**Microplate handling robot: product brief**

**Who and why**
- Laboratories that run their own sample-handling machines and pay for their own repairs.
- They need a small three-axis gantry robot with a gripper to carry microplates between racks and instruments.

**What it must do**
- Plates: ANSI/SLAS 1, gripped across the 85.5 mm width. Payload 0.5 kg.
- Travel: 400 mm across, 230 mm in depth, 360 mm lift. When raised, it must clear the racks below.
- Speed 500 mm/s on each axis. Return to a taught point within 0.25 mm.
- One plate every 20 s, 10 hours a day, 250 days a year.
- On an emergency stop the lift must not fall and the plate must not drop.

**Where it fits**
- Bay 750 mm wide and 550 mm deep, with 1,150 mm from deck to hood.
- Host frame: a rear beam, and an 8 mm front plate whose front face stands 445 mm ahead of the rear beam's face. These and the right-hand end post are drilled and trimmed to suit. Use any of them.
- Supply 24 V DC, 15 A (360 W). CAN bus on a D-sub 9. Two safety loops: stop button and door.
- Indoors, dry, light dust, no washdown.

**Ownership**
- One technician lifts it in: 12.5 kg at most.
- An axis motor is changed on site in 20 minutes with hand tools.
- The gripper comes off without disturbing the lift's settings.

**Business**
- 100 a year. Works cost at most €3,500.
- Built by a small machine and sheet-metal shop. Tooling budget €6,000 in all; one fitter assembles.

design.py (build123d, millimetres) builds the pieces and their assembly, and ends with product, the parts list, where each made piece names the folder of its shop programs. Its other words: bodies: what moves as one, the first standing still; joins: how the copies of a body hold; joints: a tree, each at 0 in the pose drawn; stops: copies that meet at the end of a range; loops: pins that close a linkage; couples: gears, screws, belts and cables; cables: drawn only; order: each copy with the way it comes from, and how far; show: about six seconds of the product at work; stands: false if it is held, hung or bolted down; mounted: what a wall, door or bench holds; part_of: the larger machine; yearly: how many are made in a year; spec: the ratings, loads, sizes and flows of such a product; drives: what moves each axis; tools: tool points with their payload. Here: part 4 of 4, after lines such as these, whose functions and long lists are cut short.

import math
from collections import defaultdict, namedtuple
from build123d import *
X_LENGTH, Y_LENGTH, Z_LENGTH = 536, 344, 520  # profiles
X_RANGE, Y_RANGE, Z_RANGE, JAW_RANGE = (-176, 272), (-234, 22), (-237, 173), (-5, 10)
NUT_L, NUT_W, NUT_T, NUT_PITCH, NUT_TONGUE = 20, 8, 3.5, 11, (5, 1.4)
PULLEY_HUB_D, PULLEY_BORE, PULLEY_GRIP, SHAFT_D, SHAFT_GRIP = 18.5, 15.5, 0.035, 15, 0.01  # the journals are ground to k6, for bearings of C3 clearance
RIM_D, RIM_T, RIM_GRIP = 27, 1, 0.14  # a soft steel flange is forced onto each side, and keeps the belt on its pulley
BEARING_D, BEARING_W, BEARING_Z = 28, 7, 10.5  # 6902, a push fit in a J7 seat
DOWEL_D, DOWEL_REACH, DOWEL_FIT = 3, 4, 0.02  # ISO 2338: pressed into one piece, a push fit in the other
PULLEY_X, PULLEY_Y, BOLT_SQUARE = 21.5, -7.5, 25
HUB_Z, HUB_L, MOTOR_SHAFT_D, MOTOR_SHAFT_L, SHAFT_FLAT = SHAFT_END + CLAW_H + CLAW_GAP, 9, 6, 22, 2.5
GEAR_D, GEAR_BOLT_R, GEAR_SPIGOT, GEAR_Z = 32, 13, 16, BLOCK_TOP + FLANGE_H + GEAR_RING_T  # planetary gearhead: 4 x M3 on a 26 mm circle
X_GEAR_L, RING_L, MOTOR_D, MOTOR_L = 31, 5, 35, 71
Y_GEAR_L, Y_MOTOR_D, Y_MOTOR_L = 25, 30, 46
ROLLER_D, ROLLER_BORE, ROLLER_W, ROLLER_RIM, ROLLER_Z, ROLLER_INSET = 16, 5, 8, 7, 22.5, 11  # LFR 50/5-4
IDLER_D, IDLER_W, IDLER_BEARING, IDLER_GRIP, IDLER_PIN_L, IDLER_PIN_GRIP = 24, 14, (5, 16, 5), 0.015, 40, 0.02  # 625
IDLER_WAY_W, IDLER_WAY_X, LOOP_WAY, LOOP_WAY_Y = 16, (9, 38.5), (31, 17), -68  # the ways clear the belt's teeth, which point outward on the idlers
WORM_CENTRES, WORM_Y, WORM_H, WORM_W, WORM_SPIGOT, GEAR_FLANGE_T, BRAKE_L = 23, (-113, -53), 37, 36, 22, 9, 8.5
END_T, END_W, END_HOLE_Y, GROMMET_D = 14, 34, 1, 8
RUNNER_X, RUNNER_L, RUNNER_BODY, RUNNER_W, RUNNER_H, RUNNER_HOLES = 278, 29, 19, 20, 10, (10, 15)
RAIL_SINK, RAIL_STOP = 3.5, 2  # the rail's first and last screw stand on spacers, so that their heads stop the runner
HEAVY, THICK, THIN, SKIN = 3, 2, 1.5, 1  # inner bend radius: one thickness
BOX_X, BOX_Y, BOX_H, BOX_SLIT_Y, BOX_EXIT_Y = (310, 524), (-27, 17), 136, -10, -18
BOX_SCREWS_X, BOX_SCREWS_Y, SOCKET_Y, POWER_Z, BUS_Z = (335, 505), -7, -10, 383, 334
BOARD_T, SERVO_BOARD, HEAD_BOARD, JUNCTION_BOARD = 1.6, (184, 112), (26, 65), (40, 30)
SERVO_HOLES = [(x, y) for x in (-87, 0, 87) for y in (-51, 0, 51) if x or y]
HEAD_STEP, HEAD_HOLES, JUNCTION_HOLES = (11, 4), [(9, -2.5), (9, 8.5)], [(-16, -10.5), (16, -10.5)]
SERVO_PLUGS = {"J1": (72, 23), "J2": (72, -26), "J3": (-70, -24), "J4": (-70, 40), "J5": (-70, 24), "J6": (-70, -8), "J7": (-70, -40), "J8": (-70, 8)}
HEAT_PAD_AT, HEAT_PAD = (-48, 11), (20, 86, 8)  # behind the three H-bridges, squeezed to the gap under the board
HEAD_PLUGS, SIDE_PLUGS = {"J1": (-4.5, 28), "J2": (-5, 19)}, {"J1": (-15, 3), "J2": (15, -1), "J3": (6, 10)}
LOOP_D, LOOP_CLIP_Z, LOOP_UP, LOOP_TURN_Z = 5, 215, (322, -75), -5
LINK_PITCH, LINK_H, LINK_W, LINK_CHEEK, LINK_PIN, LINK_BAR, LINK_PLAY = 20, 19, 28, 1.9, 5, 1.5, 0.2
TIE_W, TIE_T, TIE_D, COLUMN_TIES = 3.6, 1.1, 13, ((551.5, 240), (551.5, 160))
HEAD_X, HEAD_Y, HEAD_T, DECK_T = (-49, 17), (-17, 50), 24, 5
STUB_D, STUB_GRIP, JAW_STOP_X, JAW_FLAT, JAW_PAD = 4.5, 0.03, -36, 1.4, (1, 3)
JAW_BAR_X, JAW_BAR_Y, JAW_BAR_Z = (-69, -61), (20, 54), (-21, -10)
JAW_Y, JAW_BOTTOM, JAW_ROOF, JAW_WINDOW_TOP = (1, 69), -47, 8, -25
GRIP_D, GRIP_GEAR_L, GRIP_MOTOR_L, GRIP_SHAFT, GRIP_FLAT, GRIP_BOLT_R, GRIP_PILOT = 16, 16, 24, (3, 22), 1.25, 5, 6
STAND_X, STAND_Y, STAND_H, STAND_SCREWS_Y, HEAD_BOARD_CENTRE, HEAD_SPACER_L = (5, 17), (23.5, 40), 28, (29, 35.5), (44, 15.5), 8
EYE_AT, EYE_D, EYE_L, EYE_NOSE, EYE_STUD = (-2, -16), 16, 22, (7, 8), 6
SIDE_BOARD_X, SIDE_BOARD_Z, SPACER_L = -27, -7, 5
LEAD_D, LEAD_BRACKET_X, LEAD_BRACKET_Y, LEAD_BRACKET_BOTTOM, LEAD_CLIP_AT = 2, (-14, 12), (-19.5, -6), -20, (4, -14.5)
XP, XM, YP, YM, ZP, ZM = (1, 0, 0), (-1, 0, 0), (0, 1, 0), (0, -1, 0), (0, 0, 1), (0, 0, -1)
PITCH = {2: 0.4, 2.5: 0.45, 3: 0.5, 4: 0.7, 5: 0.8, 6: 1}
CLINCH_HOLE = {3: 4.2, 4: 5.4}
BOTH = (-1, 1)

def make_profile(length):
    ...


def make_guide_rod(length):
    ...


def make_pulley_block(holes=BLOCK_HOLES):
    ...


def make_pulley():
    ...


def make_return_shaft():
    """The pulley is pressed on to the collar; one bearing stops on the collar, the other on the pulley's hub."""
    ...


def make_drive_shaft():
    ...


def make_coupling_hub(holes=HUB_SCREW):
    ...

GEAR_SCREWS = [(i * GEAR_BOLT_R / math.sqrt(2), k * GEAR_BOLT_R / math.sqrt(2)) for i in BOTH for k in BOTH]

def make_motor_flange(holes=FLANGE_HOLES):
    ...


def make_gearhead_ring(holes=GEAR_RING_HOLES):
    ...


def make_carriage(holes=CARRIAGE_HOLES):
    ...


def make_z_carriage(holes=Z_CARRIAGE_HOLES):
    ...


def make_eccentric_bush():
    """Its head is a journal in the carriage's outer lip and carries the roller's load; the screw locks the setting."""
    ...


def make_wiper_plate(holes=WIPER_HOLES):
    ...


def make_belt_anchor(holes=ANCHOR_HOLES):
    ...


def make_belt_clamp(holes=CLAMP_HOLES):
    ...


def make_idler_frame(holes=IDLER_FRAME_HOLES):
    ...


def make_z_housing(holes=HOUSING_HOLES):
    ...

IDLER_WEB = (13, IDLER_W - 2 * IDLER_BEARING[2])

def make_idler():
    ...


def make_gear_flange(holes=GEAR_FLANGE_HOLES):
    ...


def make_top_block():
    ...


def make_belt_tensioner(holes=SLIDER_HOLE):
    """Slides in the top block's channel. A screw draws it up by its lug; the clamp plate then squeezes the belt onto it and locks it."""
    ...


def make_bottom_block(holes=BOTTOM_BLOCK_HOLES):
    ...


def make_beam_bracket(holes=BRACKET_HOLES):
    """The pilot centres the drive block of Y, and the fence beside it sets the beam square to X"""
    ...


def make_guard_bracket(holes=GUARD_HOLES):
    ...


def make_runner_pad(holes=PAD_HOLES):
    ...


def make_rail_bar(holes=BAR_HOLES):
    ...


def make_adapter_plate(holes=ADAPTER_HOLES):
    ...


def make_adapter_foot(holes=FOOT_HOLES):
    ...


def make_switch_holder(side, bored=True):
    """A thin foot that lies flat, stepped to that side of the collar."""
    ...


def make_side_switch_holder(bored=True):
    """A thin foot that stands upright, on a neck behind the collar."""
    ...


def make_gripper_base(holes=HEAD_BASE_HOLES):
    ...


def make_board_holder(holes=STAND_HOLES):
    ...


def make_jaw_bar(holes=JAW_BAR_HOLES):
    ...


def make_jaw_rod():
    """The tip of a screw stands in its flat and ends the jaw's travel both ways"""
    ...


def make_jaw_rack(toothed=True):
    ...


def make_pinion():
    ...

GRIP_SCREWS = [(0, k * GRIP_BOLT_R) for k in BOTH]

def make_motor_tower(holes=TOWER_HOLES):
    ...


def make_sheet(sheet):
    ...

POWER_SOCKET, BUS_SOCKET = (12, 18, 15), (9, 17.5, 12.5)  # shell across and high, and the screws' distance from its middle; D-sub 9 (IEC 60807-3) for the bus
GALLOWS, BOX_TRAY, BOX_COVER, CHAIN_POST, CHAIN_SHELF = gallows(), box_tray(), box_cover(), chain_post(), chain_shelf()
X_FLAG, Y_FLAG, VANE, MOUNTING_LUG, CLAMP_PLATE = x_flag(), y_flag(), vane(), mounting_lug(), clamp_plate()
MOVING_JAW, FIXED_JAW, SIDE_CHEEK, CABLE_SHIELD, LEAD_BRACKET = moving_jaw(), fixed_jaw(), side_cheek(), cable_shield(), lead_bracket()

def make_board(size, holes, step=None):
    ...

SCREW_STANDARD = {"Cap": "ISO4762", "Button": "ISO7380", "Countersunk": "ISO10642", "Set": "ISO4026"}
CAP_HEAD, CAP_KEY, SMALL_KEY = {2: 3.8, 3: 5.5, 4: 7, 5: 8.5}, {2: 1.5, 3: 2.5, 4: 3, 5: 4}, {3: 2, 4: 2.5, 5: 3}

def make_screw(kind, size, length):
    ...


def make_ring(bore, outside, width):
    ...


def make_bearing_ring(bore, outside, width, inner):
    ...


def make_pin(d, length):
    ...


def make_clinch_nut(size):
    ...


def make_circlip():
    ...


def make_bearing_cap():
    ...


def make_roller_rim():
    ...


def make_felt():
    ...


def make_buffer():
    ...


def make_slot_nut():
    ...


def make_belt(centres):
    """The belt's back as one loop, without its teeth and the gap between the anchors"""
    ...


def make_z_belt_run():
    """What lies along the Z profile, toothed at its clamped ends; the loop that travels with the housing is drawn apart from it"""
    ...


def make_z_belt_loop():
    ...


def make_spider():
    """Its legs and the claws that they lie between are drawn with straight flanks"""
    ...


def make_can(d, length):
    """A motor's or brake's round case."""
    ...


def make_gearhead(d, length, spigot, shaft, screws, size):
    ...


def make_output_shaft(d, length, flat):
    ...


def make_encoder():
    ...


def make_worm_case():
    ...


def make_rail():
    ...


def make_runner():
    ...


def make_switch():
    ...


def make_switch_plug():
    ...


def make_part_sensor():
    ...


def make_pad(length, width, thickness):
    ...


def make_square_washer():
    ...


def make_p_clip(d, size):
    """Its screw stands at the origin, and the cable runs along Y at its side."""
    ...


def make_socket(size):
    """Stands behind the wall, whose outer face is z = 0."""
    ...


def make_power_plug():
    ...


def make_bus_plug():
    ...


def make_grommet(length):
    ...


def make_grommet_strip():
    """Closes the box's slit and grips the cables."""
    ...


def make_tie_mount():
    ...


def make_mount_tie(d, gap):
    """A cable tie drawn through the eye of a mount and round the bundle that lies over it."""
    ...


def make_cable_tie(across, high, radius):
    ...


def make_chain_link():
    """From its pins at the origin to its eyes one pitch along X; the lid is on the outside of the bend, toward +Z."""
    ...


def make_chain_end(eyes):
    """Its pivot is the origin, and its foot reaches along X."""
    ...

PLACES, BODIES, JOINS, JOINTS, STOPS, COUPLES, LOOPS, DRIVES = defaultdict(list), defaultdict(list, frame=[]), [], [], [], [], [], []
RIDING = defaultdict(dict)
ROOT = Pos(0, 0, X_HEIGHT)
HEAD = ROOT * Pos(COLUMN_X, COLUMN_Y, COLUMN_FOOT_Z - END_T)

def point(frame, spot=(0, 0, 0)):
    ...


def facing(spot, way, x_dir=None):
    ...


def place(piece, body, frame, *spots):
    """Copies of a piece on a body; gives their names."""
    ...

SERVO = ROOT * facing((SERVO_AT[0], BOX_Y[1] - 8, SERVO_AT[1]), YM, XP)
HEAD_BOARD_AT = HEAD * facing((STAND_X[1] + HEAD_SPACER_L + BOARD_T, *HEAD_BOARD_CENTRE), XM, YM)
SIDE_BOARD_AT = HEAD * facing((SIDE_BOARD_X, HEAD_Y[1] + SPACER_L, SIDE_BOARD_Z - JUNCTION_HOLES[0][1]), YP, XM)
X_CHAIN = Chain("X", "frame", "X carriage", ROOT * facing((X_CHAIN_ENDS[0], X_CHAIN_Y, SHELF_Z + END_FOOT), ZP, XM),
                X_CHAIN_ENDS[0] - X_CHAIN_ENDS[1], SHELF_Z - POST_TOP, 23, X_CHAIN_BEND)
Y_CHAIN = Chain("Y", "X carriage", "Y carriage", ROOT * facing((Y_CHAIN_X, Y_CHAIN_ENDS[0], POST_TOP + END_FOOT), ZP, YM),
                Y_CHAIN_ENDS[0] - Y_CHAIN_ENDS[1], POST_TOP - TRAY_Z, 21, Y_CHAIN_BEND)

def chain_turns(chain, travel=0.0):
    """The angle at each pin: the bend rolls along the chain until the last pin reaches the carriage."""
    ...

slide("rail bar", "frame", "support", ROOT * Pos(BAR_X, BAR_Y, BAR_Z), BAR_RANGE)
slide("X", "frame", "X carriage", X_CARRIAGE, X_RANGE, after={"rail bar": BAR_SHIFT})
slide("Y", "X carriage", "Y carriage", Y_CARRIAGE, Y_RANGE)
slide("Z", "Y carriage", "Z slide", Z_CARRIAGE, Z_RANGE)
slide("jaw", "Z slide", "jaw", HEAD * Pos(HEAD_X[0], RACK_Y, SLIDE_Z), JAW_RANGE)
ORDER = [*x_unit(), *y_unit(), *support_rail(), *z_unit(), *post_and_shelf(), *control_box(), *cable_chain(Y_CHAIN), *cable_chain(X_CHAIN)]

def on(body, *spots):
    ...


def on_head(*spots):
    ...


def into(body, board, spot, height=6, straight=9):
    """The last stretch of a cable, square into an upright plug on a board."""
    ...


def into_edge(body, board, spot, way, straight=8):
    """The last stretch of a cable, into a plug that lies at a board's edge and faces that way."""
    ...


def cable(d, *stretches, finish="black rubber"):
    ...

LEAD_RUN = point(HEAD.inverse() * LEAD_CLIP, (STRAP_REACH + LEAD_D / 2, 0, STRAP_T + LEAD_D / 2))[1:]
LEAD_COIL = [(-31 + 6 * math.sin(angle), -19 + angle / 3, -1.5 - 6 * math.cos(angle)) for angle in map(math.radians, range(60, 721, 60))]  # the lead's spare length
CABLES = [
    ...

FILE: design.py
    cable(3, into_edge("Z slide", SIDE_BOARD_AT, SIDE_PLUGS["J3"], YP, 3)[::-1],
          on_head((-41, 57, 25), (-49, 47, 19), (-51, 34, 14), (-43, 25.5, 12), (-28, 25.5, 13), (-18, 31, 15), (-11, 39, 21), (-5, 44, 33), (2, 48, 42)),
          into("Z slide", HEAD_BOARD_AT, HEAD_PLUGS["J1"]), finish="light blue plastic"),
    cable(4, into_edge("Z slide", SIDE_BOARD_AT, SIDE_PLUGS["J2"], XP, 3)[::-1],
          on_head((-54, 50, 2), (-53, 33, -1), (-52.5, 23, -2), (-50, 17.3, -2.6), (-46.3, 12, -2.6), (-46, 1, -3), (-45, -7, -6), (-44, -11.5, -12), (-43, -11, -19)), finish="light blue plastic"),
    cable(LEAD_D, on_head((-43, -11, -19), (-38, -15, -15), (-32, -19, -9), *LEAD_COIL, (-22, -19, -14), *[(x, *LEAD_RUN) for x in (-10, -2, 9, 11)], (15, -18, -19), (9, -13, -17), (-10, -16, -15),
                          (-17, -19, -16), (-24, -14, -16), (-29, -9, -16)),
          finish="ivory plastic"),
    *[cable(d, on_head((x, 35, 70), (x, 37, 74), (x - 2, 43, 74), (x - 3, 47.5, 66), (x - 3, 47.5, 48), (x + 3, 48, 35), (-14, y, 31), (2, y, 34)),
            into("Z slide", HEAD_BOARD_AT, (HEAD_BOARD_CENTRE[0] - y, HEAD_PLUGS["J2"][1]), 4.2))
      for d, x, y in ((1, -41, 52), (1.8, -38.5, 49), (1, -36, 46))],
    cable(6, on("frame", (BOX_X[1] - 12, SOCKET_Y, POWER_Z), (500, -16, POWER_Z)), into("frame", SERVO, SERVO_PLUGS["J1"], 12.8, 5)),
    cable(4, on("frame", (BOX_X[1] - 12, SOCKET_Y, BUS_Z), (500, -14, BUS_Z)), into("frame", SERVO, SERVO_PLUGS["J2"], 10, 6), finish="grey plastic"),
]
BUNDLES = [("frame", (283.5, -25, 372), (0.1, -0.1, -1)), ("frame", (247.5, -17.5, 322), (-1, 0, -0.4)),
           ("Y carriage", (209, -91.5, 135.5), (-1, -0.4, -0.9)), ("Y carriage", (170, -94, 70), ZM)]
ORDER += [{"put": place("Bundle tie", body, ROOT, facing(spot, way)), "in_place": "tied"} for body, spot, way in BUNDLES]


# ---------------------------------------------------------------- a cycle: pick, carry, place
def travel(start, end, seconds):
    count, steps = math.ceil(max(abs(b - a) for a, b in zip(start, end)) / LINK_PITCH / 1.5), []
    for k in range(1, count + 1):
        move = {}
        for chain, a, b in zip((X_CHAIN, Y_CHAIN), start, end):
            move[chain.axis] = round(a + (b - a) * k / count, 2)
            move |= {roller: round(turn * move[chain.axis]) for roller, turn in RIDING[chain.axis].items()}
            pairs = enumerate(zip(chain_turns(chain, move[chain.axis]), chain_turns(chain)), 1)
            move |= {f"{chain.axis} link {i}": round(now - drawn, 2) for i, (now, drawn) in pairs if i not in (1, chain.links // 2 + 1)}
        steps.append({"move": move, "seconds": round(seconds / count, 3), "steady": True})
    return steps


START, PICK, DROP = (0, 0), (150, -150), (-120, -20)
ON_PLATE = HEAD_X[1] - JAW_BAR_X[0] - 2 * JAW_PAD[0] - 85.5  # a microplate's width (ANSI/SLAS 1)
SHOW = [{"move": {"Z": 60, "jaw": JAW_RANGE[0]}, "seconds": 0.4}, *travel(START, PICK, 0.8), {"move": {"Z": -200}, "seconds": 0.8}, {"move": {"jaw": ON_PLATE}, "seconds": 0.3},
        {"move": {"Z": 100}, "seconds": 0.8}, *travel(PICK, DROP, 1.1), {"move": {"Z": -150}, "seconds": 0.7}, {"move": {"jaw": JAW_RANGE[0]}, "seconds": 0.3},
        {"move": {"Z": 0, "jaw": 0}, "seconds": 0.5}, *travel(DROP, START, 0.6)]


def copies(piece, shape):
    return [spot * shape for spot in PLACES[piece]]


if __name__ == "__main__":
    assembly = Compound(children=[
        *copies("X profile", make_profile(X_LENGTH)),  # X profile
        *copies("X guide rod", make_guide_rod(X_LENGTH)),  # X guide rod
        *copies("Slot nut", make_slot_nut()),  # Slot nut
        *copies("Carriage", make_carriage()),  # Carriage
        *copies("Roller rim", make_roller_rim()),  # Roller rim
        *copies("Roller hub", make_ring(ROLLER_BORE, 8, ROLLER_W)),  # Roller hub
        *copies("Eccentric bush", make_eccentric_bush()),  # Eccentric bush
        *copies("Wiper plate", make_wiper_plate()),  # Wiper plate
        *copies("Felt wiper", make_felt()),  # Felt wiper
        *copies("Buffer", make_buffer()),  # Buffer
        *copies("Pulley block", make_pulley_block()),  # Pulley block
        *copies("Drive shaft", make_drive_shaft()),  # Drive shaft
        *copies("Pulley", make_pulley()),  # Pulley
        *copies("Pulley flange", make_ring(PULLEY_HUB_D - RIM_GRIP, RIM_D, RIM_T)),  # Pulley flange
        *copies("Pulley bearing inner ring", make_bearing_ring(SHAFT_D, BEARING_D, BEARING_W, True)),  # Pulley bearing inner ring
        *copies("Pulley bearing outer ring", make_bearing_ring(SHAFT_D, BEARING_D, BEARING_W, False)),  # Pulley bearing outer ring
        *copies("Circlip", make_circlip()),  # Circlip
        *copies("Return shaft", make_return_shaft()),  # Return shaft
        *copies("Belt clamp", make_belt_clamp()),  # Belt clamp
        *copies("X belt", make_belt(X_LENGTH + 2 * PULLEY_X)),  # X belt

        *copies("Belt anchor", make_belt_anchor()),  # Belt anchor
        *copies("Bearing cap", make_bearing_cap()),  # Bearing cap
        *copies("X gearhead", make_gearhead(GEAR_D, X_GEAR_L, GEAR_SPIGOT, MOTOR_SHAFT_D, GEAR_SCREWS, 3)),  # X gearhead
        *copies("X motor ring", make_can(MOTOR_D, RING_L)),  # X motor ring
        *copies("X motor", make_can(MOTOR_D, MOTOR_L)),  # X motor
        *copies("X output shaft", make_output_shaft(MOTOR_SHAFT_D, MOTOR_SHAFT_L, SHAFT_FLAT)),  # X output shaft
        *copies("Spider", make_spider()),  # Spider
        *copies("Coupling hub", make_coupling_hub()),  # Coupling hub
        *copies("X encoder", make_encoder()),  # X encoder
        *copies("Motor flange", make_motor_flange()),  # Motor flange
        *copies("Gearhead ring", make_gearhead_ring()),  # Gearhead ring
        *copies("Mounting lug", make_sheet(MOUNTING_LUG)),  # Mounting lug
        *copies("X flag", make_sheet(X_FLAG)),  # X flag
        *copies("X vane", make_sheet(VANE)),  # X vane
        *copies("Y profile", make_profile(Y_LENGTH)),  # Y profile
        *copies("Y guide rod", make_guide_rod(Y_LENGTH)),  # Y guide rod
        *copies("Y belt", make_belt(Y_LENGTH + 2 * PULLEY_X)),  # Y belt
        *copies("Y gearhead", make_gearhead(GEAR_D, Y_GEAR_L, GEAR_SPIGOT, MOTOR_SHAFT_D, GEAR_SCREWS, 3)),  # Y gearhead
        *copies("Y motor", make_can(Y_MOTOR_D, Y_MOTOR_L)),  # Y motor
        *copies("Y output shaft", make_output_shaft(MOTOR_SHAFT_D, MOTOR_SHAFT_L, SHAFT_FLAT)),  # Y output shaft
        *copies("Y encoder", make_encoder()),  # Y encoder
        *copies("Y flag", make_sheet(Y_FLAG)),  # Y flag
        *copies("Guard bracket", make_guard_bracket()),  # Guard bracket
        *copies("Beam bracket", make_beam_bracket()),  # Beam bracket
        *copies("Rail bar", make_rail_bar()),  # Rail bar
        *copies("Rail", make_rail()),  # Rail
        *copies("Runner", make_runner()),  # Runner
        *copies("Stop spacer", make_ring(3.2, CAP_HEAD[3], RAIL_STOP)),  # Stop spacer
        *copies("Runner pad", make_runner_pad()),  # Runner pad
        *copies("Z profile", make_profile(Z_LENGTH)),  # Z profile
        *copies("Z guide rod", make_guide_rod(Z_LENGTH)),  # Z guide rod
        *copies("Z carriage", make_z_carriage()),  # Z carriage
        *copies("Top block", make_top_block()),  # Top block
        *copies("Belt tensioner", make_belt_tensioner()),  # Belt tensioner
        *copies("Grip gearhead", make_gearhead(GRIP_D, GRIP_GEAR_L, GRIP_PILOT, GRIP_SHAFT[0], GRIP_SCREWS, 2)),  # Grip gearhead
        *copies("Grip output shaft", make_output_shaft(*GRIP_SHAFT, GRIP_FLAT)),  # Grip output shaft
        *copies("Pinion", make_pinion()),  # Pinion
        *copies("Jaw bar", make_jaw_bar()),  # Jaw bar
        *copies("Jaw rod", make_jaw_rod()),  # Jaw rod
        *copies("Jaw rack", make_jaw_rack()),  # Jaw rack
        *copies("Grip motor", make_can(GRIP_D, GRIP_MOTOR_L)),  # Grip motor
        *copies("Motor tower", make_motor_tower()),  # Motor tower
        *copies("Moving jaw", make_sheet(MOVING_JAW)),  # Moving jaw
        *copies("Square washer", make_square_washer()),  # Square washer
        *copies("Fixed jaw", make_sheet(FIXED_JAW)),  # Fixed jaw
        *copies("Grip pad", make_pad(JAW_Y[1] - JAW_Y[0] - 2, *JAW_PAD[::-1])),  # Grip pad
        *copies("Board holder", make_board_holder()),  # Board holder
        *copies("Side cheek", make_sheet(SIDE_CHEEK)),  # Side cheek
        *copies("Cable shield", make_sheet(CABLE_SHIELD)),  # Cable shield
        *copies("Head board spacer", make_ring(3.2, 6, HEAD_SPACER_L)),  # Head board spacer
        *copies("Lead bracket", make_sheet(LEAD_BRACKET)),  # Lead bracket
        *copies("Lead clip", make_p_clip(LEAD_D, 3)),  # Lead clip
        *copies("Loop clip", make_p_clip(LOOP_D, 4)),  # Loop clip
        *copies("Head board", make_board(HEAD_BOARD, HEAD_HOLES, HEAD_STEP)),  # Head board
        *copies("Gripper base", make_gripper_base()),  # Gripper base
        *copies("Board spacer", make_ring(3.2, 6, SPACER_L)),  # Board spacer
        *copies("Junction board", make_board(JUNCTION_BOARD, JUNCTION_HOLES)),  # Junction board
        *copies("Side board", make_board(JUNCTION_BOARD, JUNCTION_HOLES)),  # Side board
        *copies("Bottom block", make_bottom_block()),  # Bottom block
        *copies("Z belt", make_z_belt_run()),  # Z belt
        *copies("Idler frame", make_idler_frame()),  # Idler frame
        *copies("Idler", make_idler()),  # Idler
        *copies("Idler pin", make_pin(IDLER_BEARING[0], IDLER_PIN_L)),  # Idler pin
        *copies("Idler spacer", make_ring(5.1, 8, IDLER_WEB[1])),  # Idler spacer
        *copies("Idler bearing outer ring", make_bearing_ring(*IDLER_BEARING, False)),  # Idler bearing outer ring
        *copies("Idler bearing inner ring", make_bearing_ring(*IDLER_BEARING, True)),  # Idler bearing inner ring
        *copies("Idler shim", make_ring(5.1, 8, (IDLER_WAY_W - IDLER_W) / 2)),  # Idler shim
        *copies("Z housing", make_z_housing()),  # Z housing
        *copies("Z belt loop", make_z_belt_loop()),  # Z belt loop
        *copies("Tie mount", make_tie_mount()),  # Tie mount
        *copies("Lead tie", make_mount_tie(LOOP_D, 0)),  # Lead tie
        *copies("Z worm gear", make_worm_case()),  # Z worm gear
        *copies("Z output shaft", make_output_shaft(MOTOR_SHAFT_D, MOTOR_SHAFT_L, SHAFT_FLAT)),  # Z output shaft
        *copies("Z brake", make_can(GEAR_D, BRAKE_L)),  # Z brake
        *copies("Z motor", make_can(MOTOR_D, MOTOR_L)),  # Z motor
        *copies("Z encoder", make_encoder()),  # Z encoder
        *copies("Gear flange", make_gear_flange()),  # Gear flange
        *copies("Sleeve grommet", make_grommet(END_T)),  # Sleeve grommet
        *copies("Grommet", make_grommet(6)),  # Grommet
        *copies("Clamp plate", make_sheet(CLAMP_PLATE)),  # Clamp plate
        *copies("Switch holder", make_switch_holder(-1)),  # Switch holder
        *copies("Mirrored switch holder", make_switch_holder(1)),  # Mirrored switch holder
        *copies("Switch", make_switch()),  # Switch
        *copies("Switch plug", make_switch_plug()),  # Switch plug
        *copies("Part sensor", make_part_sensor()),  # Part sensor
        *copies("Adapter foot", make_adapter_foot()),  # Adapter foot
        *copies("Adapter plate", make_adapter_plate()),  # Adapter plate
        *copies("Chain post", make_sheet(CHAIN_POST)),  # Chain post
        *copies("Chain shelf", make_sheet(CHAIN_SHELF)),  # Chain shelf
        *copies("Clinch nut M3", make_clinch_nut(3)),  # Clinch nut M3
        *copies("Gallows", make_sheet(GALLOWS)),  # Gallows
        *copies("Box tray", make_sheet(BOX_TRAY)),  # Box tray
        *copies("Side switch holder", make_side_switch_holder()),  # Side switch holder
        *copies("Heat pad", make_pad(*HEAT_PAD)),  # Heat pad
        *copies("Standoff M3x8", make_ring(3, CLINCH_HOLE[3], 8)),  # Standoff M3x8
        *copies("Clinch nut M4", make_clinch_nut(4)),  # Clinch nut M4
        *copies("Servo board", make_board(SERVO_BOARD, SERVO_HOLES)),  # Servo board
        *copies("Power socket", make_socket(POWER_SOCKET)),  # Power socket
        *copies("Power plug", make_power_plug()),  # Power plug
        *copies("Bus socket", make_socket(BUS_SOCKET)),  # Bus socket
        *copies("Bus plug", make_bus_plug()),  # Bus plug
        *copies("Mount tie", make_mount_tie(TIE_D, TIE_T)),  # Mount tie
        *copies("Grommet strip", make_grommet_strip()),  # Grommet strip
        *copies("Box cover", make_sheet(BOX_COVER)),  # Box cover
        *copies("Chain end with eyes", make_chain_end(True)),  # Chain end with eyes
        *copies("Chain end with pins", make_chain_end(False)),  # Chain end with pins
        *copies("Chain link", make_chain_link()),  # Chain link
        *copies("Chain tie", make_cable_tie(LINK_W, LINK_H, 0.1)),  # Chain tie
        *copies("Bundle tie", make_cable_tie(TIE_D, TIE_D, TIE_D / 2 - 0.1)),  # Bundle tie
        *copies("Dowel pin 3x8", make_pin(DOWEL_D, 8)),  # Dowel pin 3x8
        *copies("Dowel pin 3x12", make_pin(DOWEL_D, 12)),  # Dowel pin 3x12
        *copies("Dowel pin 3x26", make_pin(DOWEL_D, 26)),  # Dowel pin 3x26
        *copies("Button screw M3x6", make_screw("Button", 3, 6)),  # Button screw M3x6
        *copies("Button screw M3x8", make_screw("Button", 3, 8)),  # Button screw M3x8
        *copies("Button screw M3x10", make_screw("Button", 3, 10)),  # Button screw M3x10
        *copies("Button screw M3x12", make_screw("Button", 3, 12)),  # Button screw M3x12
        *copies("Button screw M3x16", make_screw("Button", 3, 16)),  # Button screw M3x16
        *copies("Button screw M4x6", make_screw("Button", 4, 6)),  # Button screw M4x6
        *copies("Button screw M4x8", make_screw("Button", 4, 8)),  # Button screw M4x8
        *copies("Button screw M4x10", make_screw("Button", 4, 10)),  # Button screw M4x10
        *copies("Cap screw M2x6", make_screw("Cap", 2, 6)),  # Cap screw M2x6
        *copies("Cap screw M2x10", make_screw("Cap", 2, 10)),  # Cap screw M2x10
        *copies("Cap screw M3x4", make_screw("Cap", 3, 4)),  # Cap screw M3x4
        *copies("Cap screw M3x5", make_screw("Cap", 3, 5)),  # Cap screw M3x5
        *copies("Cap screw M3x6", make_screw("Cap", 3, 6)),  # Cap screw M3x6
        *copies("Cap screw M3x8", make_screw("Cap", 3, 8)),  # Cap screw M3x8
        *copies("Cap screw M3x10", make_screw("Cap", 3, 10)),  # Cap screw M3x10
        *copies("Cap screw M3x14", make_screw("Cap", 3, 14)),  # Cap screw M3x14
        *copies("Cap screw M3x20", make_screw("Cap", 3, 20)),  # Cap screw M3x20
        *copies("Cap screw M3x30", make_screw("Cap", 3, 30)),  # Cap screw M3x30
        *copies("Cap screw M3x40", make_screw("Cap", 3, 40)),  # Cap screw M3x40
        *copies("Cap screw M4x10", make_screw("Cap", 4, 10)),  # Cap screw M4x10
        *copies("Cap screw M4x14", make_screw("Cap", 4, 14)),  # Cap screw M4x14
        *copies("Cap screw M4x16", make_screw("Cap", 4, 16)),  # Cap screw M4x16
        *copies("Cap screw M4x18", make_screw("Cap", 4, 18)),  # Cap screw M4x18
        *copies("Cap screw M4x22", make_screw("Cap", 4, 22)),  # Cap screw M4x22
        *copies("Cap screw M4x45", make_screw("Cap", 4, 45)),  # Cap screw M4x45
        *copies("Cap screw M4x65", make_screw("Cap", 4, 65)),  # Cap screw M4x65
        *copies("Cap screw M5x16", make_screw("Cap", 5, 16)),  # Cap screw M5x16
        *copies("Cap screw M5x20", make_screw("Cap", 5, 20)),  # Cap screw M5x20
        *copies("Countersunk screw M3x10", make_screw("Countersunk", 3, 10)),  # Countersunk screw M3x10
        *copies("Countersunk screw M4x8", make_screw("Countersunk", 4, 8)),  # Countersunk screw M4x8
        *copies("Countersunk screw M4x14", make_screw("Countersunk", 4, 14)),  # Countersunk screw M4x14
        *copies("Countersunk screw M5x20", make_screw("Countersunk", 5, 20)),  # Countersunk screw M5x20
        *copies("Set screw M3x3", make_screw("Set", 3, 3)),  # Set screw M3x3
        *copies("Set screw M3x4", make_screw("Set", 3, 4)),  # Set screw M3x4
        *copies("Set screw M3x10", make_screw("Set", 3, 10)),  # Set screw M3x10
        *copies("Set screw M4x6", make_screw("Set", 4, 6)),  # Set screw M4x6
    ])

ALUMINIUM, EXTRUDED, SHEET_STEEL, SHEET_ALUMINIUM = "aluminium 6061-T6", "aluminium 6063-T6", "steel DC01", "aluminium 5052-H32"
BRACKET_STEEL = "mild steel S235"
BRIGHT, BLACK, PLATED, WHITE = "aluminium", "black anodised", "zinc steel", "#f2eee6 paint"
MADE = {
    (EXTRUDED, BRIGHT): ["X profile", "Y profile", "Z profile", "Carriage", "Z carriage", "Rail bar", "Guard bracket"],
    (ALUMINIUM, BLACK): ["Pulley block", "Z housing", "Idler frame", "Top block", "Bottom block", "Gripper base", "Motor tower", "Board holder"],
    (ALUMINIUM, BRIGHT): ["Pulley", "Coupling hub", "Motor flange", "Gearhead ring", "Belt anchor", "Belt clamp", "Belt tensioner", "Idler", "Gear flange", "Beam bracket", "Runner pad", "Adapter plate",
                          "Adapter foot", "Switch holder", "Mirrored switch holder", "Side switch holder", "Jaw bar"],
    ("hardened shaft steel", "steel"): ["X guide rod", "Y guide rod", "Z guide rod"],
    ("steel C45", "steel"): ["Drive shaft", "Return shaft", "Eccentric bush"],
    ("stainless steel 303", "steel"): ["Jaw rod", "Jaw rack"],
    ("brass C360", "brass"): ["Pinion"],
    ("acetal (POM)", "black plastic"): ["Wiper plate"],
    (BRACKET_STEEL, PLATED): ["Gallows", "Chain post", "Chain shelf", "X flag", "Y flag", "X vane", "Clamp plate", "Mounting lug"],
    (SHEET_STEEL, "blackened steel"): ["Lead bracket"],
    (SHEET_STEEL, WHITE): ["Box tray", "Box cover"],
    (SHEET_ALUMINIUM, BRIGHT): ["Moving jaw", "Fixed jaw", "Side cheek", "Cable shield"],
    ("FR4", "black plastic"): ["Servo board", "Junction board"],
    ("FR4", "#1f5133 plastic"): ["Head board", "Side board"],
}
X_DRIVE = "DC servo motor 24 V 60 W with planetary gearhead 14:1 and 500-line RS-422 encoder"
Y_DRIVE = "DC servo motor 24 V 40 W with planetary gearhead 18:1 and 500-line RS-422 encoder"
Z_DRIVE = "DC servo motor 24 V 60 W with worm gearbox 15:1, spring-applied brake and 500-line RS-422 encoder"
GRIP_DRIVE = "DC motor 24 V 2 W (105 ohm, 20 mNm/A) with planetary gearhead 157:1 and built-in magnetic encoder"
ROLLER, GUIDE, SWITCH = "track roller bearing LFR 50/5-4", "miniature linear guide, size 9", "inductive proximity switch 24 V PNP, 6.5 mm, with angle plug M8"
CHAIN, BELT = "cable chain 20 x 16, pitch 20", "toothed belt HTD 3M, 12 wide"


def bought(name, material, finish, grams=None, **more):
    return {"bought": name, "material": material, "finish": finish, **({"grams": grams} if grams else {}), **more}


def threads(size, spots, start, end, male=False):
    return [{"male": male, "d": size, "pitch": PITCH[size], "from": [*spot[:2], start], "to": [*spot[:2], end]} for spot in spots]


BOUGHT = {
    "X gearhead": bought(X_DRIVE, "steel", "#2a2c2b paint", 160, threads=threads(3, GEAR_SCREWS, 0, 5.5)),
    "X motor ring": bought(X_DRIVE, "aluminium", BRIGHT, 15),
    "X motor": bought(X_DRIVE, "steel", "black paint", 340),
    "Y gearhead": bought(Y_DRIVE, "steel", "dark grey paint", 130, threads=threads(3, GEAR_SCREWS, 0, 5.5)),
    "Y motor": bought(Y_DRIVE, "steel", "black paint", 170),
    "Z worm gear": bought(Z_DRIVE, "aluminium", "#8d8a86 paint", 240),
    "Z brake": bought(Z_DRIVE, "steel", "steel", 45),
    "Z motor": bought(Z_DRIVE, "steel", "black paint", 340),
    **{f"{axis} encoder": bought(unit, "PBT-GF30", "#26282a plastic", 20) for axis, unit in zip("XYZ", (X_DRIVE, Y_DRIVE, Z_DRIVE))},
    **{f"{axis} output shaft": bought(unit, "steel", "steel", 5) for axis, unit in zip("XYZ", (X_DRIVE, Y_DRIVE, Z_DRIVE))},
    "Grip gearhead": bought(GRIP_DRIVE, "steel", "steel", 20, threads=threads(2, GRIP_SCREWS, 0, 5.5)),
    "Grip motor": bought(GRIP_DRIVE, "steel", "black paint", 22),
    "Grip output shaft": bought(GRIP_DRIVE, "steel", "steel", 1),
    "Roller rim": bought(ROLLER, "bearing steel 100Cr6", "steel", 7),
    "Roller hub": bought(ROLLER, "bearing steel 100Cr6", "steel", 2),
    **{f"{use} bearing {ring} ring": {"bought": size} for use, size in (("Pulley", "BEARING 6902"), ("Idler", "BEARING 625")) for ring in ("inner", "outer")},
    "Circlip": bought("retaining ring DIN 472 28 x 1.2", "spring steel", "blackened steel", flexible=True),
    "Bearing cap": bought("sealing cap for a 28 mm bore", "rubber NBR", "#26282a plastic"),
    "Spider": bought("jaw coupling spider, size 7", "TPU", "red plastic"),
    "Felt wiper": bought("oiled felt wiper for a 4 mm rod", "felt", "grey felt"),
    "Buffer": bought("push-in polyurethane buffer 7 x 5, 85 Shore A", "TPU", "black rubber"),
    "Idler pin": {"bought": f"ISO2338 {IDLER_BEARING[0]}x{IDLER_PIN_L}"},
    **{piece: {"bought": piece.replace("Dowel pin", "ISO2338")} for piece in PLACES if piece.startswith("Dowel pin")},
    "Idler shim": bought("shim ring 5 x 8 x 1", "steel", "steel"),
    "Idler spacer": bought("spacer 5 x 8 x 4", "steel", "steel"),
    **{piece: bought("cable tie 3.6 x 140", "PA6", "white plastic", flexible=True) for piece in ("Chain tie", "Bundle tie", "Mount tie", "Lead tie")},
    "Board spacer": bought("spacer 3.2 x 6 x 5", "PA6", "white plastic"),
    "Head board spacer": bought("spacer 3.2 x 6 x 8", "PA6", "white plastic"),
    "Stop spacer": bought("spacer 3.2 x 5.5 x 2", "steel", "steel"),
    "Square washer": bought("square washer 3.2 x 6 x 1", "steel", "blackened steel"),
    "Pulley flange": bought("timing pulley flange 18.5 x 27 x 1", "steel", PLATED),
    "Loop clip": bought("P-clip with cord grip for a 5 mm cable, M4", "PA6", "black plastic"),
    "Lead clip": bought("P-clip for a 2 mm cable, M3", "PA6", "white plastic"),
    "Slot nut": bought("slot nut 2 x M4 for a 5 mm slot", "steel", "blackened steel", threads=threads(4, [(k * NUT_PITCH / 2, 0) for k in BOTH], NUT_TONGUE[1], -NUT_T)),
    **{piece: bought(BELT, "rubber CR", "black rubber") for piece in ("X belt", "Y belt", "Z belt", "Z belt loop")},
    "Rail": bought(GUIDE, "steel", "steel", 195),
    "Runner": bought(GUIDE, "steel", "blackened steel", 16,
                     threads=threads(3, [(i * RUNNER_HOLES[0] / 2, k * RUNNER_HOLES[1] / 2) for i in BOTH for k in BOTH], RUNNER_H, RUNNER_H - 3.4)),
    "Switch": bought(SWITCH, "stainless steel 304", "steel", 8),
    "Switch plug": bought(SWITCH, "TPU", "#a98a4c plastic", 3),
    "Part sensor": bought("photoelectric sensor 24 V, 16 mm barrel", "PBT-GF30", "#27496b plastic", 12, threads=threads(5, [(0, 0)], 0, -EYE_STUD, True)),
    **{f"{use} socket": bought(name, "PA6", "black plastic", threads=threads(3, [(k * size[2], 0) for k in BOTH], -SKIN, -SKIN - 4))
       for use, name, size in (("Power", "power connector, 8 poles, 9 A each", POWER_SOCKET), ("Bus", "D-sub connector, 9 poles", BUS_SOCKET))},
    "Power plug": bought("power connector, 8 poles, 9 A each", "PA6", "#e3d3a8 plastic"),
    "Bus plug": bought("D-sub connector, 9 poles", "ABS", "#8f8782 plastic"),
    "Grommet": bought("cable grommet 5 x 8 with cord grip", "rubber EPDM", "black rubber"),
    "Sleeve grommet": bought("cable grommet 5 x 8 with a 14 mm sleeve", "rubber EPDM", "black rubber"),
    "Grommet strip": bought("self-adhesive cable entry grommet strip with cord grip, 6 ways", "rubber EPDM", "#3b3f45 plastic"),
    "Grip pad": bought("self-adhesive rubber strip 3 x 1", "rubber NBR", "black rubber"),
    "Heat pad": bought("self-adhesive thermal gap pad 8 mm, 3 W/mK", "acrylic rubber", "grey plastic", 35),
    "Tie mount": bought("self-adhesive cable tie mount 19 x 19", "PA6", "#ddd2bd plastic"),
    **{piece: bought(CHAIN, "PA6-GF30", "#232728 plastic") for piece in ("Chain link", "Chain end with pins", "Chain end with eyes")},
    **{piece: {"bought": piece.replace("Clinch nut", "CLINCH").replace("Standoff", "STANDOFF")} for piece in PLACES if piece.startswith(("Clinch", "Standoff"))},
    **{piece: {"bought": f"{SCREW_STANDARD[piece.split()[0]]} {piece.split()[-1]}", "finish": PLATED} for piece in PLACES if " screw " in piece},
}

product = {
    "name": "Three-axis belt gantry robot",
    "yearly": 100,
    "pieces": {**{piece: {"folder": piece.lower().replace(" ", "_"), "material": material, "finish": finish} for (material, finish), pieces in MADE.items() for piece in pieces}, **BOUGHT},
    "bodies": dict(BODIES),
    "joins": JOINS,
    "joints": JOINTS,
    "stops": STOPS,
    "couples": COUPLES,
    "loops": LOOPS,
    "drives": DRIVES,
    "tools": [{"on": "Gripper base-1", "at": point(HEAD, ((JAW_BAR_X[0] + HEAD_X[1]) / 2, sum(JAW_Y) / 2, JAW_BOTTOM + 8)), "payload_kg": 0.5}],
    "cables": CABLES,
    "order": ORDER,
    "show": SHOW,
    "stands": False,
    "mounted": ["Pulley block-1", "Pulley block-2", "Rail bar-1"],
    "part_of": "laboratory handling machine",
    "spec": {"grams": 11000, "volts": 24, "watts": 360},
}
